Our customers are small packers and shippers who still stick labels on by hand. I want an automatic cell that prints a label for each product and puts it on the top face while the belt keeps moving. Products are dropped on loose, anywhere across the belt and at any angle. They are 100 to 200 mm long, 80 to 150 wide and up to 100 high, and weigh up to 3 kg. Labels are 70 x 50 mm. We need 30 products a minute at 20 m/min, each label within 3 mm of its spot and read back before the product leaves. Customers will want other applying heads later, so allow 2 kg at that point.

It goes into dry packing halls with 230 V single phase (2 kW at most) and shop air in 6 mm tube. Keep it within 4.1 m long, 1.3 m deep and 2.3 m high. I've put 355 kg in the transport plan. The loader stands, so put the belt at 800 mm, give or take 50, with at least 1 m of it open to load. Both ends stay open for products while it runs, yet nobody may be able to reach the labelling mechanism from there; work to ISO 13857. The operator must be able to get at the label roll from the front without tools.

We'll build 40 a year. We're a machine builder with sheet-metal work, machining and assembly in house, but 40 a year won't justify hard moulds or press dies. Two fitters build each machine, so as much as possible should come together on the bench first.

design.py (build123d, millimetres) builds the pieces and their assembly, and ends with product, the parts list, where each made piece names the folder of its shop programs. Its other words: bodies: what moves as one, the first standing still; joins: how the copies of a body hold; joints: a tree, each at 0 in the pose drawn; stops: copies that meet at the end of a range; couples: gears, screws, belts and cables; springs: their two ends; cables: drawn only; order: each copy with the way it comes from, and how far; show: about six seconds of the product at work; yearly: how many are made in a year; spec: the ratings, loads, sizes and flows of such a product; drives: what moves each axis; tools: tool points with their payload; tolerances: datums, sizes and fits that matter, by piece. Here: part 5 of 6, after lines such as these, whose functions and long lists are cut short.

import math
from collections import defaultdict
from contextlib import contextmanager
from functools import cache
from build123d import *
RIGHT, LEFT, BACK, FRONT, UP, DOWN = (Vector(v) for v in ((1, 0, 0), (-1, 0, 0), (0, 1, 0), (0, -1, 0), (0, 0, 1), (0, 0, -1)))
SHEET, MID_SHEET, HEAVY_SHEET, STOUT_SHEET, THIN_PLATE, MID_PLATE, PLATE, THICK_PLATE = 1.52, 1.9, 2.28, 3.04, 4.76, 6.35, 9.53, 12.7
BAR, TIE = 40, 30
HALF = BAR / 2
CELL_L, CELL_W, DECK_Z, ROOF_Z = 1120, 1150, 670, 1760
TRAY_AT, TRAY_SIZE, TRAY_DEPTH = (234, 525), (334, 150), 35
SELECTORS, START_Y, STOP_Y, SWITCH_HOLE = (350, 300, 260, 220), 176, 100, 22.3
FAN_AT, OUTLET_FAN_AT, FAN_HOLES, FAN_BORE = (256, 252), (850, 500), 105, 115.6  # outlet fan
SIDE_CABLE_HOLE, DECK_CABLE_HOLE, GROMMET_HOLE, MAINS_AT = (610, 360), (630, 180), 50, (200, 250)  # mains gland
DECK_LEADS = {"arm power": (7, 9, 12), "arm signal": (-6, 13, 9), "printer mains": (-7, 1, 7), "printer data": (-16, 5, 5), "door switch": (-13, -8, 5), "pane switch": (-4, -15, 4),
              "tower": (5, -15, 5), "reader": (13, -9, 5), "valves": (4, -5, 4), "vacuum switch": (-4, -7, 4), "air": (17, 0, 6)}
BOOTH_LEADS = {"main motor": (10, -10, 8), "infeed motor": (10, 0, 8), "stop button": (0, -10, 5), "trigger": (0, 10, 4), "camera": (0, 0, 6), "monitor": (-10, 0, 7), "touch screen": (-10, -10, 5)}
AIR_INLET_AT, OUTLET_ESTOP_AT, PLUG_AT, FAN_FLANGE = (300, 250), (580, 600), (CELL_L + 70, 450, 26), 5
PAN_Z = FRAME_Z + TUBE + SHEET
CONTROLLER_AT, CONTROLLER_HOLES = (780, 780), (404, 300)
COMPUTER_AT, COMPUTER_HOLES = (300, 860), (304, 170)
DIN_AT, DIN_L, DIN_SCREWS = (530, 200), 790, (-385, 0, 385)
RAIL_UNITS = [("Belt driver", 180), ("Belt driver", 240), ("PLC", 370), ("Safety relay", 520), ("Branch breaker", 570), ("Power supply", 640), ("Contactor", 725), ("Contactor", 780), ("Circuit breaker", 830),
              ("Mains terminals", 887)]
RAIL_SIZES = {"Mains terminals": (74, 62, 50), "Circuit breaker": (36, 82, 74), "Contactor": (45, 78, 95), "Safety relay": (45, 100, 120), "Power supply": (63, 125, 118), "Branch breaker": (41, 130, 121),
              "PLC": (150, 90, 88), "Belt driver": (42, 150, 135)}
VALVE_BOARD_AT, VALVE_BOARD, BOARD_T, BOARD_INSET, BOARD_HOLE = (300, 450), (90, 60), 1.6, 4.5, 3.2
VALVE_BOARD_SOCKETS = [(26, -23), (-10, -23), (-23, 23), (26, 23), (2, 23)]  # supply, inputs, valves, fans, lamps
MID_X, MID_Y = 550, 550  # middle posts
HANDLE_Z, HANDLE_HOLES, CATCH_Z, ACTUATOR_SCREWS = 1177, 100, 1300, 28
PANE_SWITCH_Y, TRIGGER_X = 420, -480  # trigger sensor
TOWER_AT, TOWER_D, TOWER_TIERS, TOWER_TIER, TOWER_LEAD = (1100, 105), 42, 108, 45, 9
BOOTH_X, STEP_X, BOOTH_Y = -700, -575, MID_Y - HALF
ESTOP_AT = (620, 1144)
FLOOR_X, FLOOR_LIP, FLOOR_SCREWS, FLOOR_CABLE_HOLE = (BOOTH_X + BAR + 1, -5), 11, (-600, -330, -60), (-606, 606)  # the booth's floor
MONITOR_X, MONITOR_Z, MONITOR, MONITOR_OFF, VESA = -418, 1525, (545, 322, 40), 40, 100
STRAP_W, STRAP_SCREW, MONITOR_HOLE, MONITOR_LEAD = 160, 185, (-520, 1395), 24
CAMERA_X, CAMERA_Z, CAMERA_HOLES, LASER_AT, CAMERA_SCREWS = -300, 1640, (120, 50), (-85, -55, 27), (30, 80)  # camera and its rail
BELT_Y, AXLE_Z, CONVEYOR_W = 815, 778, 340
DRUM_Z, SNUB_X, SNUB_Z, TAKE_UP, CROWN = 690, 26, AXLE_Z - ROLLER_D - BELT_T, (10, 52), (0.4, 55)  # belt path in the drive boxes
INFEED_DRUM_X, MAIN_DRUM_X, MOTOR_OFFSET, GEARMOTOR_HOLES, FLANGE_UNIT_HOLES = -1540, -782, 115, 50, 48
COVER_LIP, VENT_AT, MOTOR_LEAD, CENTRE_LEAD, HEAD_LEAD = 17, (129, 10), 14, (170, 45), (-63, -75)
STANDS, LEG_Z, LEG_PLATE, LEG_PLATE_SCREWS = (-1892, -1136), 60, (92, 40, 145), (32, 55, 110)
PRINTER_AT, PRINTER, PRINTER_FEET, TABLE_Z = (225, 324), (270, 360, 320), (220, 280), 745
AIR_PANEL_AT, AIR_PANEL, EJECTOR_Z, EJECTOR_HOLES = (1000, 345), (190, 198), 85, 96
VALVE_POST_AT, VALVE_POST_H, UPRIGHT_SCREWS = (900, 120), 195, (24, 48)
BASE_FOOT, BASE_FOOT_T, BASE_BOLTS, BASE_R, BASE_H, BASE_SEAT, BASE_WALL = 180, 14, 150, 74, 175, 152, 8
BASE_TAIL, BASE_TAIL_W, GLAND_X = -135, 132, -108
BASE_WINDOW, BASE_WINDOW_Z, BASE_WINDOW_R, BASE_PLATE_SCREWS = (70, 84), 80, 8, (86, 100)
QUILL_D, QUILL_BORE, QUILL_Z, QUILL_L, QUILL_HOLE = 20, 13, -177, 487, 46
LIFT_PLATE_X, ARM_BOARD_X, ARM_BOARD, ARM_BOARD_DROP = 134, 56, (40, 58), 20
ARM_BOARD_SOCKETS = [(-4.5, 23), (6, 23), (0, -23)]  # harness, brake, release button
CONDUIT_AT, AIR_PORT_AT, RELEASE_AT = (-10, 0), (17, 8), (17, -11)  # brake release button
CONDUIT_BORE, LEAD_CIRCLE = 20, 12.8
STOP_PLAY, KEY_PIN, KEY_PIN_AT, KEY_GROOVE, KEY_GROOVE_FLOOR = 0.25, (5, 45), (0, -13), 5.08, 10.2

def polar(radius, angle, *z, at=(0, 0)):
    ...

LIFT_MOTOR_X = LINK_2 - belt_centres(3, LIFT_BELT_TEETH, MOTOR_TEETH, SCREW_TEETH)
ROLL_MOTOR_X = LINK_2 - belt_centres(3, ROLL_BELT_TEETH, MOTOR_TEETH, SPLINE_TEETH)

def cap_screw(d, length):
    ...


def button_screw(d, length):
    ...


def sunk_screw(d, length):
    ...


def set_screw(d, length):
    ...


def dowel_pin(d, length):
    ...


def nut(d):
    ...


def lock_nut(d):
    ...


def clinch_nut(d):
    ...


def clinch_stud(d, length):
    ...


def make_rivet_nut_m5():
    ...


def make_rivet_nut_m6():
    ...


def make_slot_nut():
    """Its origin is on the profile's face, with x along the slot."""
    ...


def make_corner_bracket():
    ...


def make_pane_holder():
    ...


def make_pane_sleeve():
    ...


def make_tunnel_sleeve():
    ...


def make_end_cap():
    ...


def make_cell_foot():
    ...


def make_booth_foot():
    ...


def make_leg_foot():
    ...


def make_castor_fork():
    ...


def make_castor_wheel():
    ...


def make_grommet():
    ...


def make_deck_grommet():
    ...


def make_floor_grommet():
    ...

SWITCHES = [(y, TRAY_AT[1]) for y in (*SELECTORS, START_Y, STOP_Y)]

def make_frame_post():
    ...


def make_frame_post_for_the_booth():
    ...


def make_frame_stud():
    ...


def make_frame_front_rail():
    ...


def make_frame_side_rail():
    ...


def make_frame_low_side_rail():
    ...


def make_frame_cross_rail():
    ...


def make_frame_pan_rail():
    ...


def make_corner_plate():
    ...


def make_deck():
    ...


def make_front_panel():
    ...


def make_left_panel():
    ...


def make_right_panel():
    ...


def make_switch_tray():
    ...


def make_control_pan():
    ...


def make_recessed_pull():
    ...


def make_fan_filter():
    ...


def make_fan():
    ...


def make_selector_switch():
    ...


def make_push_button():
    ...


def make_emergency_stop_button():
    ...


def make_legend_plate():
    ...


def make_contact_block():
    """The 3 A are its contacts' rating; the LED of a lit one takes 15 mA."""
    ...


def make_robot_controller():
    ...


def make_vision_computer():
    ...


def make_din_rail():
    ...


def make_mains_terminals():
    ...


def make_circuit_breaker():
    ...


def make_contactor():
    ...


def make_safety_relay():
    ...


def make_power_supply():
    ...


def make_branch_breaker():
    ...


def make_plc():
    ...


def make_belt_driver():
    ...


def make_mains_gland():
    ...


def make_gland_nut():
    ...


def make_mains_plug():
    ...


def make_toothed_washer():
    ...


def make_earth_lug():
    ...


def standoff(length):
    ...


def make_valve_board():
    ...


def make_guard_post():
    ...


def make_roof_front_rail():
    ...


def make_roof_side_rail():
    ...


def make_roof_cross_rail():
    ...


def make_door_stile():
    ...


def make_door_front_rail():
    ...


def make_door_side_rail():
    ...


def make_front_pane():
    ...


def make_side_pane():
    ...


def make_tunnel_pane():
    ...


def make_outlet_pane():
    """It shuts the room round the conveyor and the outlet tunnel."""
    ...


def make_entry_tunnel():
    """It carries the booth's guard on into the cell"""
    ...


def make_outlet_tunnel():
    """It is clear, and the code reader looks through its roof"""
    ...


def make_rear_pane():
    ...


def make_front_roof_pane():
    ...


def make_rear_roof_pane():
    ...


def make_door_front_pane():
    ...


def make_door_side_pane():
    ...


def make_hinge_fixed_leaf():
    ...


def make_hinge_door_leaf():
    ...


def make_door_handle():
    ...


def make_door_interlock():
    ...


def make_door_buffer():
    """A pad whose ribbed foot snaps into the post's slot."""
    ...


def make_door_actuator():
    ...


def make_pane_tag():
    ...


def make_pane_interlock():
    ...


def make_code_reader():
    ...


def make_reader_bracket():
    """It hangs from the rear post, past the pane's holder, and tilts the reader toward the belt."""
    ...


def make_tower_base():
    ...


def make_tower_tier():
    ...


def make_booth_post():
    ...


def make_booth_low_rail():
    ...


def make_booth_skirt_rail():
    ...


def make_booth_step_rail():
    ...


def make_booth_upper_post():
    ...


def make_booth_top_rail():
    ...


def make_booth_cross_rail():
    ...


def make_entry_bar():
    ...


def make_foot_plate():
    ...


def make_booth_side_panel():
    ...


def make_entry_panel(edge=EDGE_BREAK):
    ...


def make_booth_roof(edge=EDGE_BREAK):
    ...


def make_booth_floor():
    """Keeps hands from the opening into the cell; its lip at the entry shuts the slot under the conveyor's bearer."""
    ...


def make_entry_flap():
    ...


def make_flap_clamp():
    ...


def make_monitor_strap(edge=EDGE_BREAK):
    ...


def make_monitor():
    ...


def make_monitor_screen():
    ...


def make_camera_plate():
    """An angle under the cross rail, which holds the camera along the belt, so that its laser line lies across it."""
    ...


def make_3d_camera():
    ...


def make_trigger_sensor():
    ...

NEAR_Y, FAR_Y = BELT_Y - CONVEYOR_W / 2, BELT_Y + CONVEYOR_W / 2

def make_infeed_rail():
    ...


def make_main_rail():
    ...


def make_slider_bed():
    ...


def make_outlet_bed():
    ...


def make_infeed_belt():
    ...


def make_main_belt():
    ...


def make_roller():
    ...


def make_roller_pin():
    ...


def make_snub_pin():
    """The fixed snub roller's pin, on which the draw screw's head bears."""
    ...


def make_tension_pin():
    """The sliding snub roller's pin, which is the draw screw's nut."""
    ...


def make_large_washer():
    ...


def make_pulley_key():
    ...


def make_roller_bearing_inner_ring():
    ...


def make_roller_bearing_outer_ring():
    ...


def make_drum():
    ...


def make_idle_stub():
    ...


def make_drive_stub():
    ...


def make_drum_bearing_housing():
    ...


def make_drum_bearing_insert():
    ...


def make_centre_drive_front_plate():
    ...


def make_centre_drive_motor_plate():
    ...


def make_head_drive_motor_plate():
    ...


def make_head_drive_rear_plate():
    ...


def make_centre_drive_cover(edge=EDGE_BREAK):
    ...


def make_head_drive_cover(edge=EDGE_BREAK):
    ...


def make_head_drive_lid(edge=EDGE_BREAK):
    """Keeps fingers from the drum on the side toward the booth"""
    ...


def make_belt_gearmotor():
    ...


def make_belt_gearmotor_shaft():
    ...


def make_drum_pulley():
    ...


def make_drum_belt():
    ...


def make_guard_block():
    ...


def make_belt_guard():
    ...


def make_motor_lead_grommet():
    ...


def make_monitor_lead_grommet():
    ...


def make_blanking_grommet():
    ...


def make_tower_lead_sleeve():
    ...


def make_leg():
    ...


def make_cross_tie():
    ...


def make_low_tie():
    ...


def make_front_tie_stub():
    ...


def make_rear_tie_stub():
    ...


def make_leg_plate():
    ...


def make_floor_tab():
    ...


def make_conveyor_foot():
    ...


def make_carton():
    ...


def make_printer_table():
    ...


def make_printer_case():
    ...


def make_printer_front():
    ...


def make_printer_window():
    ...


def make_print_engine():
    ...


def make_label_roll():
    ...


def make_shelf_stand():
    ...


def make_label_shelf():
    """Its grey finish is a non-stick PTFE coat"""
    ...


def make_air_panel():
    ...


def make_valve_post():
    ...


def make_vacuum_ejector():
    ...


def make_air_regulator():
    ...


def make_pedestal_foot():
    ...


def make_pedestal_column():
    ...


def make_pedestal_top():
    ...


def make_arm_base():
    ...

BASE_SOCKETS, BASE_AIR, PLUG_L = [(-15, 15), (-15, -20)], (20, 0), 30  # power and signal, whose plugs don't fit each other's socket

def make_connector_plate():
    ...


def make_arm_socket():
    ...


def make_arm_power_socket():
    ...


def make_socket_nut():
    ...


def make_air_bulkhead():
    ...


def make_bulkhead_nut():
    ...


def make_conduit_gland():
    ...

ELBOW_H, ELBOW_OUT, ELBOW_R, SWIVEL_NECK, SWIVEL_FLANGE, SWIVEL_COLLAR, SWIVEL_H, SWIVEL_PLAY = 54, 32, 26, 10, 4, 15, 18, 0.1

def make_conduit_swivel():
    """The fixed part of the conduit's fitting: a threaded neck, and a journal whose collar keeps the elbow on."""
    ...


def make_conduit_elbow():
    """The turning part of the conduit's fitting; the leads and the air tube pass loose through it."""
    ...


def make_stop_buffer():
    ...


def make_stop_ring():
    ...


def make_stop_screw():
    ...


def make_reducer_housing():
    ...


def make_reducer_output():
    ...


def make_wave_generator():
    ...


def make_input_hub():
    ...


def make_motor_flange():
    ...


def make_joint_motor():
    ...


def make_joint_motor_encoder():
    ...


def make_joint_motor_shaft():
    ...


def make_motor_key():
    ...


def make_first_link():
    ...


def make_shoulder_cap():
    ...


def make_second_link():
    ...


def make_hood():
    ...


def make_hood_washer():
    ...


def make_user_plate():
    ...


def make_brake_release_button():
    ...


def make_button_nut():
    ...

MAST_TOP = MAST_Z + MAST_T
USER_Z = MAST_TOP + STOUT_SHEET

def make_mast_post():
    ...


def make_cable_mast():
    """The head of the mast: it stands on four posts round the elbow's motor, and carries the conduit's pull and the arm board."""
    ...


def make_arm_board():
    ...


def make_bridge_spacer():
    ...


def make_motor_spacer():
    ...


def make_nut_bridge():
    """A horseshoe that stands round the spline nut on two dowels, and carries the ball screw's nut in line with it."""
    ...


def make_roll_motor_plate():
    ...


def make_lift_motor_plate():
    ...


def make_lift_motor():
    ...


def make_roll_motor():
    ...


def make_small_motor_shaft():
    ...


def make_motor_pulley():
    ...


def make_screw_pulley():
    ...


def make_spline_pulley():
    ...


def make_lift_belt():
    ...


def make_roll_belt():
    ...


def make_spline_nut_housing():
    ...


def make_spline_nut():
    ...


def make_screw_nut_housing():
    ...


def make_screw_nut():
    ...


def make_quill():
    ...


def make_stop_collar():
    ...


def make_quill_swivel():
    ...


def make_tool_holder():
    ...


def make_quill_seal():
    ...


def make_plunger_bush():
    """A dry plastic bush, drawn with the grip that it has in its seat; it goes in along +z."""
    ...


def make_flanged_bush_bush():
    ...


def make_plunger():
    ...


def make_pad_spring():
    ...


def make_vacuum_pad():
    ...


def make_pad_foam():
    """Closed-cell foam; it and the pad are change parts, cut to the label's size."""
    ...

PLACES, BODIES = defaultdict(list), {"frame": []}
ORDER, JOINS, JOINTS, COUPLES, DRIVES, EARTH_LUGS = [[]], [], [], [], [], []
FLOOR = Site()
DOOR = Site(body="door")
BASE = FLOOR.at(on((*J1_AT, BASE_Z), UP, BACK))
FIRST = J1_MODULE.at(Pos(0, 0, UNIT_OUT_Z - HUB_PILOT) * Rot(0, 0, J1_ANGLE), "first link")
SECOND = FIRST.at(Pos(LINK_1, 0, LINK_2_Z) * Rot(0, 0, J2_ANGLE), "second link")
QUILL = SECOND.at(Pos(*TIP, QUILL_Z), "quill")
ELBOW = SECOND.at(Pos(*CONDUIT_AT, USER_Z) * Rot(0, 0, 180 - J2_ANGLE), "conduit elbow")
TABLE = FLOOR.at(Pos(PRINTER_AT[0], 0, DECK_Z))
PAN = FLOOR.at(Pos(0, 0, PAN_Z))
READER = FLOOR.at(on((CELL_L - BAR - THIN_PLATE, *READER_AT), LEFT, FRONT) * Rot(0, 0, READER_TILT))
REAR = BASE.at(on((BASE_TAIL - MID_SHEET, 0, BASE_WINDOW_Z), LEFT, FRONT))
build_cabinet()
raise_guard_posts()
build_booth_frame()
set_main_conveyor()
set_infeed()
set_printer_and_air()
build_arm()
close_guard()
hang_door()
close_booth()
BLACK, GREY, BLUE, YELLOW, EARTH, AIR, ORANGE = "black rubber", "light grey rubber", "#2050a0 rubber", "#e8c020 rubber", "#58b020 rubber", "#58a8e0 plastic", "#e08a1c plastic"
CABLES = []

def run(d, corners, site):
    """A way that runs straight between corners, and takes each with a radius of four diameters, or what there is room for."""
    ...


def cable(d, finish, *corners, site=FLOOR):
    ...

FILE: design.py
def slack_cable(d, finish, *points):
    CABLES.append({"d": d, "finish": finish, "through": [[site.body, site.point(*spot), site.way(way)] for site, spot, way in points]})


def terminal(unit, across, side, rise):
    """From a terminal of a unit on the DIN rail up to a height above the pan. side: -1 at its front, 1 at its rear."""
    name, x = RAIL_UNITS[unit]
    _, long, high = RAIL_SIZES[name]
    return [(x + across, DIN_AT[1] + side * (long / 2 - 9), PAN_Z + z) for z in (high - 20, rise)]


def through_deck(name, finish, below, low, high, *above):
    """A lead that comes to the deck's grommet at one height, and leaves it at another."""
    dx, dy, d = DECK_LEADS[name]
    cable(d, finish, *below, *[(DECK_CABLE_HOLE[0] + dx, DECK_CABLE_HOLE[1] + dy, z) for z in (low, high)], *above)


def along_booth(name, finish, start, turn_y, high, *onward):
    """A lead that turns at turn_y, leaves the cabinet's side, runs along the booth's near low rail, and rises to a height under or through its floor."""
    dy, dz, d = BOOTH_LEADS[name]
    x, y, z = start[-1][0], SIDE_CABLE_HOLE[0] + dy, SIDE_CABLE_HOLE[1] + dz
    riser = (FLOOR_CABLE_HOLE[0] - dy, FLOOR_CABLE_HOLE[1] + dz)
    cable(d, finish, *start, (x, turn_y, z), (x, y, z), (-70, y, z), *[(s, MID_Y + dy, z - 10) for s in (-170, -520)], (*riser, z), (*riser, high), *onward)

def wire_cabinet():
    infeed, main, plc, relay, branch, supply, second, first, breaker, mains = range(len(RAIL_UNITS))
    front, socket_z, computer, outside = CONTROLLER_AT[1] - 190, PAN_Z + 55, COMPUTER_AT[1] - 110, PLUG_AT[0]
    cable(10, BLACK, PLUG_AT, (outside, 320, 26), (outside, 320, 140), (outside, MAINS_AT[0], 140), (outside, *MAINS_AT), (1040, *MAINS_AT), (980, 178, PAN_Z + 110), *terminal(mains, 31, -1, 110)[::-1])
    cable(6, BLACK, *terminal(mains, -28, 1, 110), *terminal(breaker, -10, 1, 110)[::-1])
    frame, pan, deck, front_panel, rear_panel, right_panel, left_panel, *covers = ([lug.point(x, 0, 2.5) for x in (16, 45)] for lug in EARTH_LUGS)
    for lug, across, side, rise, *way in ((frame, 20, 1, 380), (pan, 22, -1, 70, (905, 120, PAN_Z + 70), (905, 120, PAN_Z + 2.5)), (deck, 12, -1, 400, (930, 90, 630)), (front_panel, 4, -1, 190, (870, 110, PAN_Z + 190), (600, 60, 380)),
                                          (rear_panel, 30, 1, 240, (1000, 600, 420), (1000, 1060, 420), (600, 1060, 420)), (right_panel, 17, -1, 250), (left_panel, 8, -1, 260, (870, 110, 440), (60, 70, 440))):
        cable(3, EARTH, *lug, *way[::-1], *terminal(mains, across, side, rise)[::-1])
    for unit, screw, across, rise in ((supply, 26, -20, 160), (main, -18, -12, 250), (infeed, -18, -4, 265)):
        cable(3, EARTH, *terminal(unit, screw, 1, rise), *terminal(mains, across, 1, rise)[::-1])
    cable(3, EARTH, *terminal(mains, 8, 1, 140), (875, 420, PAN_Z + 140), (875, 420, socket_z), (875, front + 15, socket_z))
    for (lug, (x, y, low)), side, z in zip(covers, (-1, 1), (DRUM_Z - MOTOR_OFFSET, DRUM_Z)):
        cable(3, EARTH, lug, (x, y, low), (x, y, z), (x, BELT_Y + side * 20, z))
    for d, finish, one, other, rise in ((6, BLACK, (breaker, 0, -1), (first, 10, -1), 120), (6, BLACK, (breaker, -10, -1), (supply, 20, -1), 150), (6, BLACK, (first, 12, 1), (second, 12, 1), 115),
                                        (6, BLACK, (second, 0, -1), (main, 10, -1), 190), (6, BLACK, (second, -12, -1), (infeed, 10, -1), 210),
                                        (6, BLACK, (breaker, 10, -1), (mains, -12, -1), 105), (6, BLUE, (supply, -8, -1), (branch, 14, -1), 150),
                                        (4, BLUE, (branch, -4, -1), (relay, 18, -1), 140), (4, BLUE, (branch, 4, -1), (plc, 40, -1), 160),
                                        (4, BLUE, (relay, 12, 1), (first, -14, 1), 190), (4, BLUE, (relay, 18, 1), (second, -14, 1), 175),
                                        (4, GREY, (plc, -65, 1), (main, 12, 1), 150), (4, GREY, (plc, -55, 1), (infeed, 12, 1), 165), (4, GREY, (relay, -18, -1), (plc, 50, -1), 125),
                                        (4, YELLOW, (relay, -11, -1), (main, -10, -1), 175), (4, YELLOW, (relay, -4, -1), (infeed, -10, -1), 230)):
        cable(d, finish, *terminal(*one, rise), *terminal(*other, rise)[::-1])
    cable(8, BLACK, *terminal(second, 12, -1, 140), (850, 420, PAN_Z + 140), (850, 420, socket_z), (850, front, socket_z))
    for d, finish, start, x in ((5, GREY, (plc, 65, 1, 110), 825), (4, BLUE, (branch, 14, 1, 130), 837), (4, GREY, (main, 1, 1, 205), 815), (5, YELLOW, (relay, 4, 1, 150), 860)):
        cable(d, finish, *terminal(*start), (x, 500, PAN_Z + start[-1]), (x, 500, socket_z), (x, front, socket_z))
    cable(3, YELLOW, (TRAY_DEPTH + SHEET + 44, START_Y + 8, TRAY_AT[1]), (150, START_Y + 8, TRAY_AT[1]), *terminal(relay, -18, 1, TRAY_AT[1] - PAN_Z)[::-1])
    cable(5, YELLOW, (CELL_L - 44, *OUTLET_ESTOP_AT), (CELL_L - 140, *OUTLET_ESTOP_AT), (900, 450, PAN_Z + 220), *terminal(relay, -2, 1, 220)[::-1])
    cable(6, BLUE, *terminal(branch, -14, 1, 130), (420, 600, PAN_Z + 130), (420, 680, socket_z), (420, computer, socket_z))
    cable(5, GREY, *terminal(plc, 25, 1, 110), (395, 600, PAN_Z + 110), (395, 680, socket_z), (395, computer, socket_z))
    sockets = [(VALVE_BOARD_AT[0] + x, VALVE_BOARD_AT[1] + y, PAN_Z + 12 - SHEET + BOARD_T + 8) for x, y in VALVE_BOARD_SOCKETS]
    inlet, inputs, valves, fans, lamps = ([spot, (*spot[:2], PAN_Z + rise)] for spot, rise in zip(sockets, (230, 100, 300, 80, 320)))
    cable(4, BLUE, *inlet, *terminal(branch, 0, 1, 230)[::-1])
    cable(5, GREY, *inputs, *terminal(plc, -40, 1, 100)[::-1])
    cable(3, BLACK, *fans, (19, 400, PAN_Z + 80), (19, FAN_AT[0] + 60, PAN_Z + 80))
    cable(3, BLACK, *[(x + 4, y, z) for x, y, z in fans], (560, 560, PAN_Z + 80), (CELL_L - 19, 560, OUTLET_FAN_AT[1]), (CELL_L - 19, OUTLET_FAN_AT[0] - 60, OUTLET_FAN_AT[1]))
    for k, (y, z) in enumerate(SWITCHES):
        cable(3, GREY, (TRAY_DEPTH + SHEET + 44, y, z), (130, y, z), *terminal(plc, -65 + 10 * k, -1, z - PAN_Z)[::-1])

    # Up through the deck
    for name, spot, socket, out in (("arm power", BASE_SOCKETS[0], 680, 0), ("arm signal", BASE_SOCKETS[1], 760, 14)):
        a = Vector(REAR.point(*spot, PLUG_L))
        through_deck(name, BLACK, [(socket, front, socket_z), (socket, 480, socket_z), (socket, 480, 420)], 600 - out, 790,
                     (a.X + out + 14, 255, 880), (a.X + out + 14, 255, 1005), (a.X + out, a.Y - 30 + out / 2, 1075 - out), a + FRONT * (38 - out / 2), a)
    rear, low = PRINTER_AT[1] - PRINTER[1] / 2, DECK_Z + 6
    through_deck("printer mains", BLACK, terminal(mains, -3, -1, 330), PAN_Z + 330, 725, (560, 130, 725), (480, 80, low), (330, 80, low), (330, 80, 790), (330, rear, 790))
    through_deck("printer data", GREY, [(370, computer, socket_z), (370, 680, socket_z), (370, 680, 560)], 560, 705, (560, 150, 705), (480, 95, low), (350, 95, low), (350, 95, 770), (350, rear, 770))
    through_deck("door switch", GREY, terminal(relay, 3, -1, 350), PAN_Z + 350, 695, (560, 120, 695), (500, 62, low - 3), (44, 62, low - 3), (44, 535, low - 3), (44, 535, 1150), (54, 535, 1220), (54, 535, CATCH_Z - 25))
    corner = (CELL_L - BAR - 5, BAR + 5)
    through_deck("pane switch", GREY, terminal(relay, 10, -1, 330), PAN_Z + 330, 700, (700, 60, low), (corner[0], 52, low), (corner[0], 52, 1700), (CELL_L - HALF - 10, 200, 1712), (CELL_L - HALF - 10, PANE_SWITCH_Y - 27, 1712))
    through_deck("tower", GREY, lamps, PAN_Z + 320, 710, (720, corner[1], low), (*corner, low), (*corner, 1620), (*TOWER_AT, 1660), (*TOWER_AT, ROOF_Z))
    socket, below = (READER.point(x, -10, 20) for x in (-28, -62))
    through_deck("reader", GREY, [(345, computer, socket_z), (345, 660, socket_z), (345, 660, 580)], 580, 710, (740, 75, low), (below[0], 75, low), (*below[:2], low), below, socket)
    ejector = Vector(AIR_PANEL_AT[0] - 16, AIR_PANEL_AT[1], DECK_Z + EJECTOR_Z)
    through_deck("valves", BLACK, valves, PAN_Z + 300, 720, (760, 220, low), ejector + (0, 0, low - ejector.Z), ejector + DOWN * 35)
    through_deck("vacuum switch", GREY, terminal(plc, 40, 1, 280), PAN_Z + 280, 740, (790, 265, low), ejector + (0, 12, low - ejector.Z), ejector + (0, 12, -35))
    regulator = Vector(VALVE_POST_AT[0] - 17, VALVE_POST_AT[1], DECK_Z + VALVE_POST_H - 18)
    through_deck("air", AIR, [(CELL_L - 10, *AIR_INLET_AT), (1000, *AIR_INLET_AT), (1000, 300, 540)], 540, 740, (800, 65, 790), regulator + FRONT * 55, regulator + FRONT * 22)
    cable(6, AIR, regulator + BACK * 22, regulator + BACK * 90, ejector + (0, -20, 92), ejector + (0, -20, 47))
    port = Vector(REAR.point(*BASE_AIR, 12))
    cable(6, BLACK, ejector + (0, 20, 47), ejector + (0, 20, 110), (720, 235, 860), (port.X, 235, 1000), port + (0, -32, -70), port + FRONT * 32, port)

    # Out along the booth
    def from_computer(x):
        return [(x, computer, socket_z), (x, 700, socket_z)], 700

    hole, motor = Vector(MAIN_DRUM_X + HEAD_LEAD[0], NEAR_Y, DRUM_Z + HEAD_LEAD[1]), DRUM_Z - MOTOR_OFFSET
    along_booth("main motor", BLACK, terminal(main, -10, 1, 170), 480, 430, (-790, 585, 480), (-890, 600, 545), hole + FRONT * 55, hole + BACK * 125, (MAIN_DRUM_X - 21, hole.Y + 125, motor + 8))
    hole, leg = Vector(INFEED_DRUM_X + CENTRE_LEAD[0], FAR_Y, DRUM_Z + CENTRE_LEAD[1]), STANDS[1] - HALF - 12
    along_booth("infeed motor", BLACK, terminal(infeed, -10, 1, 180), 480, 645, (BOOTH_X + HALF, 700, 645), (BOOTH_X + HALF, 1100, 645), (BOOTH_X + HALF, 1100, 190), (-800, FAR_Y + 6, 182), (leg, FAR_Y + 6, 182),
                (leg - 20, FAR_Y, 480), (leg, FAR_Y + 40, 700), hole + BACK * 40, hole + FRONT * 125, (INFEED_DRUM_X + MOTOR_OFFSET + 21, hole.Y - 125, DRUM_Z + 8))
    along_booth("stop button", BLACK, terminal(relay, -8, 1, 160), 480, ESTOP_AT[1] - 80, (FLOOR_CABLE_HOLE[0], *ESTOP_AT), (BOOTH_X + 44, *ESTOP_AT))
    along_booth("trigger", BLACK, terminal(plc, -20, 1, 190), 480, 700, (-590, FAR_Y + 15, 700), (-590, FAR_Y + 15, AXLE_Z + 40), (TRIGGER_X - 7, FAR_Y + 15, AXLE_Z + 40))
    along_booth("camera", BLACK, *from_computer(200), 1100, (CAMERA_X, 600, 1400), (CAMERA_X, 600, CAMERA_Z), (CAMERA_X, BELT_Y + LASER_AT[2] - 55, CAMERA_Z))
    x, z, back = *MONITOR_HOLE, BOOTH_Y - MONITOR_OFF
    for name, finish, dx, loop in (("monitor", BLACK, 5, [(x - 20, back + 12, 1275), (x + 75, back - 8, 1275), (x + 60, back - 10, 1380), (x + 60, back - 10, MONITOR_Z - 121)]),
                                   ("touch screen", GREY, -5, [(x - 30, back + 20, 1250), (x - 75, back + 5, 1250), (x - 50, back - 10, 1380), (x - 50, back - 10, MONITOR_Z - 121)])):
        along_booth(name, finish, *from_computer(230 + 4 * dx), 1150, (x + dx, 600, 1280), (x + dx, 600, z), (x + dx, back + 12, z), *loop)


MOTOR_CABLE, ENCODER_CABLE, AIR_TUBE = 5, 4.5, 6  # 4 x 0.34 mm2, and 4 x 0.14 mm2 shielded, both robot cable for torsion of 360 degrees a metre
BOARD_CABLE, BRAKE_CABLE = 4, 3  # 3 x 0.25 mm2 for torsion (+24 V, 0 V and the safe brake output), and 2 x 0.25 mm2


def wire_arm():
    inside, throat = BASE_TAIL + 8, BASE_SEAT + 50
    power, signal, air = (Vector(inside + 2 * (spot == BASE_AIR), -spot[0], BASE_WINDOW_Z + spot[1]) for spot in (*BASE_SOCKETS, BASE_AIR))
    cable(MOTOR_CABLE, BLACK, power + DOWN * 8, power + (25, 0, -8), (-75, 30, 63), (-48, 35, 63), (-10, 35, 63), site=BASE)
    cable(ENCODER_CABLE, GREY, signal + DOWN * 6, signal + (25, 0, -6), (-70, 28, 39), (-9, 28, 39), site=BASE)

    def conduit(out=0, side=0):
        """The loop from the base's gland to the elbow, so far outside and beside its middle."""
        return [(BASE, (GLAND_X + 10 - out, side, 310 + 0.2 * out), (0.2, 0, 1)), (FIRST, (40 - 0.37 * out, side, 320 + 0.93 * out), (1, 0, 0.4)),
                *[(ELBOW, (x, -side, ELBOW_H + rise + out), LEFT) for x, rise in ((150, 10), (ELBOW_OUT, 0))]]

    def lead(d, finish, start, lane, z, *onward):
        """From the base unbroken through conduit and swivel, down to a height under the hood, and on to its plug. Seven lanes lie round the one in the middle."""
        out, side = (0, 0) if lane is None else polar(LEAD_CIRCLE / 2, lane * 360 / 7)
        rising = run(d, [start, (GLAND_X - out, start.Y, start.Z), *[(GLAND_X - out, side, high) for high in (130, throat)]], BASE)
        x, y, _ = (SECOND.place.inverse() * ELBOW.place * Pos(-out, -side)).position
        slack_cable(d, finish, *rising, *conduit(out, side), (ELBOW, (ELBOW_R, -side, ELBOW_H + out), LEFT), (ELBOW, (-out, -side, ELBOW_H - ELBOW_R), DOWN),
                    *run(d, [(x, y, USER_Z - SWIVEL_NECK), (x, y, z), *onward], SECOND))

    slack_cable(26, BLACK, (BASE, (GLAND_X, 0, throat), UP), *conduit())
    top = MAST_TOP - ARM_BOARD_DROP + 13
    harness, brake, release = ([(ARM_BOARD_X + x, y, z) for z in (top - 8, top)] for x, y in ARM_BOARD_SOCKETS)
    lead(MOTOR_CABLE, BLACK, power + (0, -6, 0), 6, 150, (-5, -56, 150), (-5, -56, 110), (-5, -40, 110))
    lead(MOTOR_CABLE, BLACK, power + (0, 0, 6), 1, 153, (60, -24, 141), (ROLL_MOTOR_X - 8, -24, 141))
    lead(MOTOR_CABLE, BLACK, power + (0, 6, 0), 2, 153, (40, -10, 151), (70, -39, 149), (LIFT_MOTOR_X - 36, -39, 142), (LIFT_MOTOR_X - 22, -24, 142), (LIFT_MOTOR_X - 8, -24, 142))
    lead(ENCODER_CABLE, GREY, signal + (0, -5, 0), 0, 157, (4, -32, 157), (4, -32, 141))
    lead(ENCODER_CABLE, GREY, signal + (0, 5, 0), 3, 154, (30, -2, 152), (72, 0, 152), (ROLL_MOTOR_X - 19, 0, 159))
    lead(ENCODER_CABLE, GREY, signal + (0, 0, 5), 4, 148, (32, 5, 148), (66, 38, 149), (LIFT_MOTOR_X, 38, 160), (LIFT_MOTOR_X, 19, 162))
    lead(BOARD_CABLE, BLACK, power, None, 148, (26, -2, 147), (31, 14, 160), (34, 15, top), *harness[::-1])
    lead(AIR_TUBE, ORANGE, air, 5, 151, (-37, 30, 151), (-25, 53, 151), (1, 51, 151), (*AIR_PORT_AT, 151), (*AIR_PORT_AT, USER_Z - 12))
    cable(BRAKE_CABLE, BLACK, *brake, (70, 15, top), (82, 24, top), (LIFT_PLATE_X - 10, 38, 140), (LIFT_MOTOR_X, 38, 140), (LIFT_MOTOR_X, 20, 140), site=SECOND)
    cable(2, GREY, *release, (30, -18, top), (30, -18, 157), (*RELEASE_AT, 157), (*RELEASE_AT, USER_Z - 18), site=SECOND)
    slack_cable(AIR_TUBE, ORANGE, *[(SECOND, (*AIR_PORT_AT, USER_Z + z), UP) for z in (8, 12)], (SECOND, (42, 0, 240), (0.5, 0, 1)), (SECOND, (140, 0, 350), RIGHT), (QUILL, (-18, 0, QUILL_L + 14), RIGHT))


# Supply rails
#   230 V 10 A from the plug through the terminals and the circuit breaker: power supply 1.2 A, printer 0.7 A, and two contactors in series.
#     The printer's three-core cord starts on the terminals behind the breaker, beside its earth.
#   230 V behind the contactors: robot controller 4.5 A, each belt driver 1 A.
#   24 V 10 A from the power supply by 2 x 2.5 mm2 to the branch breaker, whose channels guard each lead and all that it feeds (EN 60204-1, 7.2):
#     vision computer 3.8 A, set to 5 A on 0.75 mm2; by a second pair of that lead its monitor, camera and code reader 1.7 A, set to 2 A;
#     the robot controller's logic and brake 1.3 A, PLC and sensors 0.5 A, safety relay with its switches, the door's bolt and the contactors' coils 1 A,
#     and valve board 0.9 A, each set to 2 A, which the thinnest cores behind them (0.25 mm2) and the 3 A contacts bear.
#   Earth, thirteen of the terminals' sixteen: the mains cord and the printer's cord; a wire each to frame, pan, deck, the four cabinet panels,
#     power supply, robot controller and both belt drivers. The arm and the belt motors have a core from the controller or their driver.
#     Each drive cover has a wire to its motor's earth screw.
# Stop circuit (category 3, stop category 1); most of its leads that stay in the cabinet are yellow
#   The emergency stops at the entry and at the outlet, the door interlock and the pane interlock reach the safety relay on two channels each.
#   When one opens, the relay opens both channels of the robot controller's safe stop at once: the arm brakes under power in 0.3 s, and the controller's
#     safe brake output then closes the lift brake. After 0.5 s the relay opens the belt drivers' safe torque off and both contactors.
#   Each contactor's lead brings its mirror contact back, and the start button resets the relay only if both have dropped.
#   The door's bolt is drawn back only after the stop button has ended the cycle, both contactors have dropped, and 2 s have passed.
# Drives
#   J1 and J2 motors, 200 W, 4.8 A peak; lift and roll motors, 100 W, 2.7 A peak: the robot controller's four drives, by the 12 mm power cable
#     to the upper base socket. Their encoders: the 9 mm signal cable to the lower socket.
#     J1 is wired in the base; the others run on unbroken through the conduit and its swivel to their own plugs under the hood. They are tied in the base
#     and at the mast's posts, and lie loose between, where they take the twist of both J1 and J2.
#   Lift brake, 24 V 0.3 A: the arm board, from the controller's safe brake output or from the release button; three cores feed the board.
#   Belt gearmotors, 100 W, 2.7 A peak, with their encoders: one belt driver each, by an 8 mm hybrid cable along the booth's low rail.
#     The main belt's driver passes its count on to the robot controller.
# Sensors and the rest
#   Trigger sensor, vacuum switch, the safety relay's signal, selectors, start and stop buttons: PLC inputs. The buttons' lamps: PLC outputs.
#   Camera, code reader, monitor and printer data: vision computer.
#   Ejector valves and signal tower: valve board, from PLC outputs. It also feeds both fans.
#   Air: inlet, regulator, ejector, base bulkhead, conduit, hood bulkhead, the quill's swivel, hollow quill, pad.
wire_cabinet()
wire_arm()

if __name__ == "__main__":
    assembly = Compound(children=[
        *[at * make_rivet_nut_m5() for at in PLACES["Rivet nut M5"]],  # Rivet nut M5
        *[at * make_rivet_nut_m6() for at in PLACES["Rivet nut M6"]],  # Rivet nut M6
        *[at * make_slot_nut() for at in PLACES["Slot nut"]],  # Slot nut
        *[at * make_corner_bracket() for at in PLACES["Corner bracket"]],  # Corner bracket
        *[at * make_pane_holder() for at in PLACES["Pane holder"]],  # Pane holder
        *[at * make_pane_sleeve() for at in PLACES["Pane sleeve"]],  # Pane sleeve
        *[at * make_tunnel_sleeve() for at in PLACES["Tunnel sleeve"]],  # Tunnel sleeve
        *[at * make_end_cap() for at in PLACES["End cap"]],  # End cap
        *[at * make_cell_foot() for at in PLACES["Cell foot"]],  # Cell foot
        *[at * make_booth_foot() for at in PLACES["Booth foot"]],  # Booth foot
        *[at * make_leg_foot() for at in PLACES["Leg foot"]],  # Leg foot
        *[at * make_castor_fork() for at in PLACES["Castor fork"]],  # Castor fork
        *[at * make_castor_wheel() for at in PLACES["Castor wheel"]],  # Castor wheel
        *[at * make_grommet() for at in PLACES["Grommet"]],  # Grommet
        *[at * make_deck_grommet() for at in PLACES["Deck grommet"]],  # Deck grommet
        *[at * make_floor_grommet() for at in PLACES["Floor grommet"]],  # Floor grommet
        *[at * make_frame_post() for at in PLACES["Frame post"]],  # Frame post
        *[at * make_frame_post_for_the_booth() for at in PLACES["Frame post for the booth"]],  # Frame post for the booth
        *[at * make_frame_stud() for at in PLACES["Frame stud"]],  # Frame stud
        *[at * make_frame_front_rail() for at in PLACES["Frame front rail"]],  # Frame front rail
        *[at * make_frame_side_rail() for at in PLACES["Frame side rail"]],  # Frame side rail
        *[at * make_frame_low_side_rail() for at in PLACES["Frame low side rail"]],  # Frame low side rail
        *[at * make_frame_cross_rail() for at in PLACES["Frame cross rail"]],  # Frame cross rail
        *[at * make_frame_pan_rail() for at in PLACES["Frame pan rail"]],  # Frame pan rail
        *[at * make_corner_plate() for at in PLACES["Corner plate"]],  # Corner plate
        *[at * make_deck() for at in PLACES["Deck"]],  # Deck
        *[at * make_front_panel() for at in PLACES["Front panel"]],  # Front panel
        *[at * make_left_panel() for at in PLACES["Left panel"]],  # Left panel
        *[at * make_right_panel() for at in PLACES["Right panel"]],  # Right panel
        *[at * make_switch_tray() for at in PLACES["Switch tray"]],  # Switch tray
        *[at * make_control_pan() for at in PLACES["Control pan"]],  # Control pan
        *[at * make_recessed_pull() for at in PLACES["Recessed pull"]],  # Recessed pull
        *[at * make_fan_filter() for at in PLACES["Fan filter"]],  # Fan filter
        *[at * make_fan() for at in PLACES["Fan"]],  # Fan
        *[at * make_selector_switch() for at in PLACES["Selector switch"]],  # Selector switch
        *[at * make_push_button() for at in PLACES["Start button"]],  # Start button
        *[at * make_push_button() for at in PLACES["Stop button"]],  # Stop button
        *[at * make_emergency_stop_button() for at in PLACES["Emergency stop button"]],  # Emergency stop button
        *[at * make_legend_plate() for at in PLACES["Legend plate"]],  # Legend plate
        *[at * make_contact_block() for at in PLACES["Lamp block"]],  # Lamp block
        *[at * make_contact_block() for at in PLACES["Contact block"]],  # Contact block
        *[at * make_robot_controller() for at in PLACES["Robot controller"]],  # Robot controller
        *[at * make_vision_computer() for at in PLACES["Vision computer"]],  # Vision computer
        *[at * make_din_rail() for at in PLACES["DIN rail"]],  # DIN rail
        *[at * make_mains_terminals() for at in PLACES["Mains terminals"]],  # Mains terminals
        *[at * make_circuit_breaker() for at in PLACES["Circuit breaker"]],  # Circuit breaker
        *[at * make_contactor() for at in PLACES["Contactor"]],  # Contactor
        *[at * make_safety_relay() for at in PLACES["Safety relay"]],  # Safety relay
        *[at * make_power_supply() for at in PLACES["Power supply"]],  # Power supply
        *[at * make_branch_breaker() for at in PLACES["Branch breaker"]],  # Branch breaker
        *[at * make_plc() for at in PLACES["PLC"]],  # PLC
        *[at * make_belt_driver() for at in PLACES["Belt driver"]],  # Belt driver
        *[at * make_mains_gland() for at in PLACES["Mains gland"]],  # Mains gland
        *[at * make_gland_nut() for at in PLACES["Gland nut"]],  # Gland nut
        *[at * make_mains_plug() for at in PLACES["Mains plug"]],  # Mains plug
        *[at * make_toothed_washer() for at in PLACES["Toothed washer"]],  # Toothed washer
        *[at * make_earth_lug() for at in PLACES["Earth lug"]],  # Earth lug
        *[at * make_valve_board() for at in PLACES["Valve board"]],  # Valve board
        *[at * make_guard_post() for at in PLACES["Guard post"]],  # Guard post
        *[at * make_roof_front_rail() for at in PLACES["Roof front rail"]],  # Roof front rail
        *[at * make_roof_side_rail() for at in PLACES["Roof side rail"]],  # Roof side rail
        *[at * make_roof_cross_rail() for at in PLACES["Roof cross rail"]],  # Roof cross rail
        *[at * make_door_stile() for at in PLACES["Door stile"]],  # Door stile
        *[at * make_door_front_rail() for at in PLACES["Door front rail"]],  # Door front rail
        *[at * make_door_side_rail() for at in PLACES["Door side rail"]],  # Door side rail
        *[at * make_front_pane() for at in PLACES["Front pane"]],  # Front pane
        *[at * make_side_pane() for at in PLACES["Side pane"]],  # Side pane
        *[at * make_tunnel_pane() for at in PLACES["Tunnel pane"]],  # Tunnel pane
        *[at * make_outlet_pane() for at in PLACES["Outlet pane"]],  # Outlet pane
        *[at * make_entry_tunnel() for at in PLACES["Entry tunnel"]],  # Entry tunnel
        *[at * make_outlet_tunnel() for at in PLACES["Outlet tunnel"]],  # Outlet tunnel
        *[at * make_rear_pane() for at in PLACES["Rear pane"]],  # Rear pane
        *[at * make_front_roof_pane() for at in PLACES["Front roof pane"]],  # Front roof pane
        *[at * make_rear_roof_pane() for at in PLACES["Rear roof pane"]],  # Rear roof pane
        *[at * make_door_front_pane() for at in PLACES["Door front pane"]],  # Door front pane
        *[at * make_door_side_pane() for at in PLACES["Door side pane"]],  # Door side pane
        *[at * make_hinge_fixed_leaf() for at in PLACES["Hinge fixed leaf"]],  # Hinge fixed leaf
        *[at * make_hinge_door_leaf() for at in PLACES["Hinge door leaf"]],  # Hinge door leaf
        *[at * make_door_handle() for at in PLACES["Door handle"]],  # Door handle
        *[at * make_door_interlock() for at in PLACES["Door interlock"]],  # Door interlock
        *[at * make_door_actuator() for at in PLACES["Door actuator"]],  # Door actuator
        *[at * make_door_buffer() for at in PLACES["Door buffer"]],  # Door buffer
        *[at * make_pane_tag() for at in PLACES["Pane tag"]],  # Pane tag
        *[at * make_pane_interlock() for at in PLACES["Pane interlock"]],  # Pane interlock
        *[at * make_code_reader() for at in PLACES["Code reader"]],  # Code reader
        *[at * make_reader_bracket() for at in PLACES["Reader bracket"]],  # Reader bracket
        *[at * make_tower_base() for at in PLACES["Tower base"]],  # Tower base
        *[at * make_tower_tier() for at in PLACES["Green lamp"]],  # Green lamp
        *[at * make_tower_tier() for at in PLACES["Amber lamp"]],  # Amber lamp
        *[at * make_tower_tier() for at in PLACES["Red lamp"]],  # Red lamp
        *[at * make_tower_tier() for at in PLACES["Tower buzzer"]],  # Tower buzzer
        *[at * make_booth_post() for at in PLACES["Booth post"]],  # Booth post
        *[at * make_booth_low_rail() for at in PLACES["Booth low rail"]],  # Booth low rail
        *[at * make_booth_skirt_rail() for at in PLACES["Booth skirt rail"]],  # Booth skirt rail
        *[at * make_booth_step_rail() for at in PLACES["Booth step rail"]],  # Booth step rail
        *[at * make_booth_upper_post() for at in PLACES["Booth upper post"]],  # Booth upper post
        *[at * make_booth_top_rail() for at in PLACES["Booth top rail"]],  # Booth top rail
        *[at * make_booth_cross_rail() for at in PLACES["Booth cross rail"]],  # Booth cross rail
        *[at * make_entry_bar() for at in PLACES["Entry bar"]],  # Entry bar
        *[at * make_foot_plate() for at in PLACES["Foot plate"]],  # Foot plate
        *[at * make_booth_side_panel() for at in PLACES["Booth side panel"]],  # Booth side panel
        *[at * make_entry_panel() for at in PLACES["Entry panel"]],  # Entry panel
        *[at * make_booth_roof() for at in PLACES["Booth roof"]],  # Booth roof
        *[at * make_booth_floor() for at in PLACES["Booth floor"]],  # Booth floor
        *[at * make_entry_flap() for at in PLACES["Entry flap"]],  # Entry flap
        *[at * make_flap_clamp() for at in PLACES["Flap clamp"]],  # Flap clamp
        *[at * make_monitor_strap() for at in PLACES["Monitor strap"]],  # Monitor strap
        *[at * make_monitor() for at in PLACES["Monitor"]],  # Monitor
        *[at * make_monitor_screen() for at in PLACES["Monitor screen"]],  # Monitor screen
        *[at * make_camera_plate() for at in PLACES["Camera plate"]],  # Camera plate
        *[at * make_3d_camera() for at in PLACES["3D camera"]],  # 3D camera
        *[at * make_trigger_sensor() for at in PLACES["Trigger sensor"]],  # Trigger sensor
        *[at * make_infeed_rail() for at in PLACES["Infeed rail"]],  # Infeed rail
        *[at * make_main_rail() for at in PLACES["Main rail"]],  # Main rail
        *[at * make_slider_bed() for at in PLACES["Slider bed"]],  # Slider bed
        *[at * make_outlet_bed() for at in PLACES["Outlet bed"]],  # Outlet bed
        *[at * make_infeed_belt() for at in PLACES["Infeed belt"]],  # Infeed belt
        *[at * make_main_belt() for at in PLACES["Main belt"]],  # Main belt
        *[at * make_roller() for at in PLACES["Roller"]],  # Roller
        *[at * make_roller_pin() for at in PLACES["Roller pin"]],  # Roller pin
        *[at * make_snub_pin() for at in PLACES["Snub pin"]],  # Snub pin
        *[at * make_tension_pin() for at in PLACES["Tension pin"]],  # Tension pin
        *[at * make_large_washer() for at in PLACES["Large washer"]],  # Large washer
        *[at * make_pulley_key() for at in PLACES["Pulley key"]],  # Pulley key
        *[at * make_roller_bearing_inner_ring() for at in PLACES["Roller bearing inner ring"]],  # Roller bearing inner ring
        *[at * make_roller_bearing_outer_ring() for at in PLACES["Roller bearing outer ring"]],  # Roller bearing outer ring
        *[at * make_drum() for at in PLACES["Drum"]],  # Drum
        *[at * make_idle_stub() for at in PLACES["Idle stub"]],  # Idle stub
        *[at * make_drive_stub() for at in PLACES["Drive stub"]],  # Drive stub
        *[at * make_drum_bearing_housing() for at in PLACES["Drum bearing housing"]],  # Drum bearing housing
        *[at * make_drum_bearing_insert() for at in PLACES["Drum bearing insert"]],  # Drum bearing insert
        *[at * make_centre_drive_front_plate() for at in PLACES["Centre drive front plate"]],  # Centre drive front plate
        *[at * make_centre_drive_motor_plate() for at in PLACES["Centre drive motor plate"]],  # Centre drive motor plate
        *[at * make_head_drive_motor_plate() for at in PLACES["Head drive motor plate"]],  # Head drive motor plate
        *[at * make_head_drive_rear_plate() for at in PLACES["Head drive rear plate"]],  # Head drive rear plate
        *[at * make_centre_drive_cover() for at in PLACES["Centre drive cover"]],  # Centre drive cover
        *[at * make_head_drive_cover() for at in PLACES["Head drive cover"]],  # Head drive cover
        *[at * make_head_drive_lid() for at in PLACES["Head drive lid"]],  # Head drive lid
        *[at * make_belt_gearmotor() for at in PLACES["Belt gearmotor"]],  # Belt gearmotor
        *[at * make_belt_gearmotor_shaft() for at in PLACES["Belt gearmotor shaft"]],  # Belt gearmotor shaft
        *[at * make_drum_pulley() for at in PLACES["Drum pulley"]],  # Drum pulley
        *[at * make_drum_belt() for at in PLACES["Drum belt"]],  # Drum belt
        *[at * make_guard_block() for at in PLACES["Guard block"]],  # Guard block
        *[at * make_belt_guard() for at in PLACES["Belt guard"]],  # Belt guard
        *[at * make_motor_lead_grommet() for at in PLACES["Motor lead grommet"]],  # Motor lead grommet
        *[at * make_monitor_lead_grommet() for at in PLACES["Monitor lead grommet"]],  # Monitor lead grommet
        *[at * make_blanking_grommet() for at in PLACES["Blanking grommet"]],  # Blanking grommet
        *[at * make_tower_lead_sleeve() for at in PLACES["Tower lead sleeve"]],  # Tower lead sleeve
        *[at * make_leg() for at in PLACES["Leg"]],  # Leg
        *[at * make_cross_tie() for at in PLACES["Cross tie"]],  # Cross tie
        *[at * make_low_tie() for at in PLACES["Low tie"]],  # Low tie
        *[at * make_front_tie_stub() for at in PLACES["Front tie stub"]],  # Front tie stub
        *[at * make_rear_tie_stub() for at in PLACES["Rear tie stub"]],  # Rear tie stub
        *[at * make_leg_plate() for at in PLACES["Leg plate"]],  # Leg plate
        *[at * make_floor_tab() for at in PLACES["Floor tab"]],  # Floor tab
        *[at * make_conveyor_foot() for at in PLACES["Conveyor foot"]],  # Conveyor foot
        *[at * make_carton() for at in PLACES["Carton"]],  # Carton
        *[at * make_printer_table() for at in PLACES["Printer table"]],  # Printer table
        *[at * make_printer_case() for at in PLACES["Printer case"]],  # Printer case
        *[at * make_printer_front() for at in PLACES["Printer front"]],  # Printer front
        *[at * make_printer_window() for at in PLACES["Printer window"]],  # Printer window
        *[at * make_print_engine() for at in PLACES["Print engine"]],  # Print engine
        *[at * make_label_roll() for at in PLACES["Label roll"]],  # Label roll
        *[at * make_shelf_stand() for at in PLACES["Shelf stand"]],  # Shelf stand
        *[at * make_label_shelf() for at in PLACES["Label shelf"]],  # Label shelf
        *[at * make_air_panel() for at in PLACES["Air panel"]],  # Air panel

        *[at * make_valve_post() for at in PLACES["Valve post"]],  # Valve post
        *[at * make_vacuum_ejector() for at in PLACES["Vacuum ejector"]],  # Vacuum ejector
        *[at * make_air_regulator() for at in PLACES["Air regulator"]],  # Air regulator
        *[at * make_pedestal_foot() for at in PLACES["Pedestal foot"]],  # Pedestal foot
        *[at * make_pedestal_column() for at in PLACES["Pedestal column"]],  # Pedestal column
        *[at * make_pedestal_top() for at in PLACES["Pedestal top"]],  # Pedestal top
        *[at * make_arm_base() for at in PLACES["Arm base"]],  # Arm base
        *[at * make_connector_plate() for at in PLACES["Connector plate"]],  # Connector plate
        *[at * make_arm_socket() for at in PLACES["Arm socket"]],  # Arm socket
        *[at * make_arm_power_socket() for at in PLACES["Arm power socket"]],  # Arm power socket
        *[at * make_socket_nut() for at in PLACES["Socket nut"]],  # Socket nut
        *[at * make_air_bulkhead() for at in PLACES["Air bulkhead"]],  # Air bulkhead
        *[at * make_bulkhead_nut() for at in PLACES["Bulkhead nut"]],  # Bulkhead nut
        *[at * make_conduit_gland() for at in PLACES["Conduit gland"]],  # Conduit gland
        *[at * make_conduit_elbow() for at in PLACES["Conduit elbow"]],  # Conduit elbow
        *[at * make_conduit_swivel() for at in PLACES["Conduit swivel"]],  # Conduit swivel
        *[at * make_stop_buffer() for at in PLACES["Stop buffer"]],  # Stop buffer
        *[at * make_stop_ring() for at in PLACES["Stop ring"]],  # Stop ring
        *[at * make_stop_screw() for at in PLACES["Stop screw"]],  # Stop screw
        *[at * make_reducer_housing() for at in PLACES["J1 reducer housing"]],  # J1 reducer housing
        *[at * make_reducer_housing() for at in PLACES["J2 reducer housing"]],  # J2 reducer housing
        *[at * make_reducer_output() for at in PLACES["J1 reducer output"]],  # J1 reducer output
        *[at * make_reducer_output() for at in PLACES["J2 reducer output"]],  # J2 reducer output
        *[at * make_wave_generator() for at in PLACES["J1 wave generator"]],  # J1 wave generator
        *[at * make_wave_generator() for at in PLACES["J2 wave generator"]],  # J2 wave generator
        *[at * make_input_hub() for at in PLACES["Input hub"]],  # Input hub
        *[at * make_motor_flange() for at in PLACES["Motor flange"]],  # Motor flange
        *[at * make_joint_motor() for at in PLACES["Joint motor"]],  # Joint motor
        *[at * make_joint_motor_encoder() for at in PLACES["Joint motor encoder"]],  # Joint motor encoder
        *[at * make_joint_motor_shaft() for at in PLACES["Joint motor shaft"]],  # Joint motor shaft
        *[at * make_motor_key() for at in PLACES["Motor key"]],  # Motor key
        *[at * make_first_link() for at in PLACES["First link"]],  # First link
        *[at * make_shoulder_cap() for at in PLACES["Shoulder cap"]],  # Shoulder cap
        *[at * make_second_link() for at in PLACES["Second link"]],  # Second link
        *[at * make_hood() for at in PLACES["Hood"]],  # Hood
        *[at * make_hood_washer() for at in PLACES["Hood washer"]],  # Hood washer
        *[at * make_user_plate() for at in PLACES["User plate"]],  # User plate
        *[at * make_brake_release_button() for at in PLACES["Brake release button"]],  # Brake release button
        *[at * make_button_nut() for at in PLACES["Button nut"]],  # Button nut
        *[at * make_mast_post() for at in PLACES["Mast post"]],  # Mast post
        *[at * make_cable_mast() for at in PLACES["Cable mast"]],  # Cable mast
        *[at * make_arm_board() for at in PLACES["Arm board"]],  # Arm board
        *[at * make_bridge_spacer() for at in PLACES["Bridge spacer"]],  # Bridge spacer
        *[at * make_motor_spacer() for at in PLACES["Motor spacer"]],  # Motor spacer
        *[at * make_nut_bridge() for at in PLACES["Nut bridge"]],  # Nut bridge
        *[at * make_roll_motor_plate() for at in PLACES["Roll motor plate"]],  # Roll motor plate
        *[at * make_lift_motor_plate() for at in PLACES["Lift motor plate"]],  # Lift motor plate
        *[at * make_lift_motor() for at in PLACES["Lift motor"]],  # Lift motor
        *[at * make_roll_motor() for at in PLACES["Roll motor"]],  # Roll motor
        *[at * make_small_motor_shaft() for at in PLACES["Lift motor shaft"]],  # Lift motor shaft
        *[at * make_small_motor_shaft() for at in PLACES["Roll motor shaft"]],  # Roll motor shaft
        *[at * make_motor_pulley() for at in PLACES["Motor pulley"]],  # Motor pulley
        *[at * make_screw_pulley() for at in PLACES["Screw pulley"]],  # Screw pulley
        *[at * make_spline_pulley() for at in PLACES["Spline pulley"]],  # Spline pulley
        *[at * make_lift_belt() for at in PLACES["Lift belt"]],  # Lift belt
        *[at * make_roll_belt() for at in PLACES["Roll belt"]],  # Roll belt
        *[at * make_spline_nut_housing() for at in PLACES["Spline nut housing"]],  # Spline nut housing
        *[at * make_spline_nut() for at in PLACES["Spline nut"]],  # Spline nut
        *[at * make_screw_nut_housing() for at in PLACES["Screw nut housing"]],  # Screw nut housing
        *[at * make_screw_nut() for at in PLACES["Screw nut"]],  # Screw nut
        *[at * make_quill() for at in PLACES["Quill"]],  # Quill
        *[at * make_stop_collar() for at in PLACES["Stop collar"]],  # Stop collar
        *[at * make_quill_swivel() for at in PLACES["Quill swivel"]],  # Quill swivel
        *[at * make_tool_holder() for at in PLACES["Tool holder"]],  # Tool holder
        *[at * make_quill_seal() for at in PLACES["Quill seal"]],  # Quill seal
        *[at * make_plunger() for at in PLACES["Plunger"]],  # Plunger
        *[at * make_plunger_bush() for at in PLACES["Plunger bush"]],  # Plunger bush
        *[at * make_flanged_bush_bush() for at in PLACES["Flanged bush"]],  # Flanged bush
        *[at * make_pad_spring() for at in PLACES["Pad spring"]],  # Pad spring
        *[at * make_vacuum_pad() for at in PLACES["Vacuum pad"]],  # Vacuum pad
        *[at * make_pad_foam() for at in PLACES["Pad foam"]],  # Pad foam
        *[at * button_screw(3, 8) for at in PLACES["Button screw M3x8"]],  # Button screw M3x8
        *[at * button_screw(4, 8) for at in PLACES["Button screw M4x8"]],  # Button screw M4x8
        *[at * button_screw(4, 10) for at in PLACES["Button screw M4x10"]],  # Button screw M4x10
        *[at * button_screw(4, 12) for at in PLACES["Button screw M4x12"]],  # Button screw M4x12
        *[at * button_screw(4, 20) for at in PLACES["Button screw M4x20"]],  # Button screw M4x20
        *[at * button_screw(6, 12) for at in PLACES["Button screw M6x12"]],  # Button screw M6x12
        *[at * button_screw(6, 16) for at in PLACES["Button screw M6x16"]],  # Button screw M6x16
        *[at * button_screw(6, 30) for at in PLACES["Button screw M6x30"]],  # Button screw M6x30
        *[at * button_screw(8, 40) for at in PLACES["Button screw M8x40"]],  # Button screw M8x40
        *[at * cap_screw(3, 8) for at in PLACES["Cap screw M3x8"]],  # Cap screw M3x8
        *[at * cap_screw(3, 16) for at in PLACES["Cap screw M3x16"]],  # Cap screw M3x16
        *[at * cap_screw(4, 12) for at in PLACES["Cap screw M4x12"]],  # Cap screw M4x12
        *[at * cap_screw(4, 16) for at in PLACES["Cap screw M4x16"]],  # Cap screw M4x16
        *[at * cap_screw(4, 20) for at in PLACES["Cap screw M4x20"]],  # Cap screw M4x20
        *[at * cap_screw(5, 12) for at in PLACES["Cap screw M5x12"]],  # Cap screw M5x12
        *[at * cap_screw(5, 16) for at in PLACES["Cap screw M5x16"]],  # Cap screw M5x16
        *[at * cap_screw(5, 20) for at in PLACES["Cap screw M5x20"]],  # Cap screw M5x20
        *[at * cap_screw(5, 45) for at in PLACES["Cap screw M5x45"]],  # Cap screw M5x45
        *[at * cap_screw(5, 70) for at in PLACES["Cap screw M5x70"]],  # Cap screw M5x70
        *[at * cap_screw(6, 12) for at in PLACES["Cap screw M6x12"]],  # Cap screw M6x12
        *[at * cap_screw(6, 16) for at in PLACES["Cap screw M6x16"]],  # Cap screw M6x16
        *[at * cap_screw(6, 20) for at in PLACES["Cap screw M6x20"]],  # Cap screw M6x20
        *[at * cap_screw(6, 30) for at in PLACES["Cap screw M6x30"]],  # Cap screw M6x30
        *[at * cap_screw(6, 90) for at in PLACES["Draw screw M6x90"]],  # Draw screw M6x90
        *[at * cap_screw(8, 12) for at in PLACES["Cap screw M8x12"]],  # Cap screw M8x12
        *[at * cap_screw(8, 25) for at in PLACES["Cap screw M8x25"]],  # Cap screw M8x25
        *[at * cap_screw(10, 25) for at in PLACES["Cap screw M10x25"]],  # Cap screw M10x25
        *[at * clinch_nut(4) for at in PLACES["Clinch nut M4"]],  # Clinch nut M4
        *[at * clinch_nut(5) for at in PLACES["Clinch nut M5"]],  # Clinch nut M5
        *[at * clinch_nut(4) for at in PLACES["Hardened clinch nut M4"]],  # Hardened clinch nut M4
        *[at * clinch_stud(5, 12) for at in PLACES["Clinch stud M5x12"]],  # Clinch stud M5x12
        *[at * sunk_screw(5, 12) for at in PLACES["Countersunk screw M5x12"]],  # Countersunk screw M5x12
        *[at * dowel_pin(4, 10) for at in PLACES["Dowel pin 4x10"]],  # Dowel pin 4x10
        *[at * dowel_pin(4, 16) for at in PLACES["Dowel pin 4x16"]],  # Dowel pin 4x16
        *[at * dowel_pin(4, 28) for at in PLACES["Dowel pin 4x28"]],  # Dowel pin 4x28
        *[at * dowel_pin(*KEY_PIN) for at in PLACES["Dowel pin 5x45"]],  # Dowel pin 5x45
        *[at * dowel_pin(6, 20) for at in PLACES["Dowel pin 6x20"]],  # Dowel pin 6x20
        *[at * lock_nut(4) for at in PLACES["Lock nut M4"]],  # Lock nut M4
        *[at * nut(5) for at in PLACES["Nut M5"]],  # Nut M5
        *[at * nut(12) for at in PLACES["Nut M12"]],  # Nut M12
        *[at * nut(16) for at in PLACES["Nut M16"]],  # Nut M16
        *[at * set_screw(4, 4) for at in PLACES["Set screw M4x4"]],  # Set screw M4x4
        *[at * set_screw(4, 6) for at in PLACES["Set screw M4x6"]],  # Set screw M4x6
        *[at * set_screw(5, 6) for at in PLACES["Set screw M5x6"]],  # Set screw M5x6
        *[at * standoff(12) for at in PLACES["Standoff M3x12"]],  # Standoff M3x12
        *[at * standoff(20) for at in PLACES["Standoff M3x20"]],  # Standoff M3x20
        *[at * button_screw(5, 8) for at in PLACES["Thread lock screw M5x8"]],  # Thread lock screw M5x8
        *[at * button_screw(5, 12) for at in PLACES["Thread lock screw M5x12"]],  # Thread lock screw M5x12
        *[at * button_screw(5, 16) for at in PLACES["Thread lock screw M5x16"]],  # Thread lock screw M5x16
        *[at * button_screw(6, 16) for at in PLACES["Thread lock screw M6x16"]],  # Thread lock screw M6x16
    ])

# A thread lock screw has a dry nylon patch, which its standard leaves out: no adhesive may come near polycarbonate or ABS.
# The screws that join metal to metal in arm, tool and pulleys get liquid locker
STANDARDS = {"Cap screw": "ISO4762", "Button screw": "ISO7380", "Thread lock screw": "ISO7380", "Countersunk screw": "ISO10642", "Set screw": "ISO4026", "Nut": "ISO4032", "Lock nut": "ISO10511",
             "Clinch nut": "CLINCH", "Clinch stud": "STUD", "Standoff": "STANDOFF", "Dowel pin": "ISO2338"}
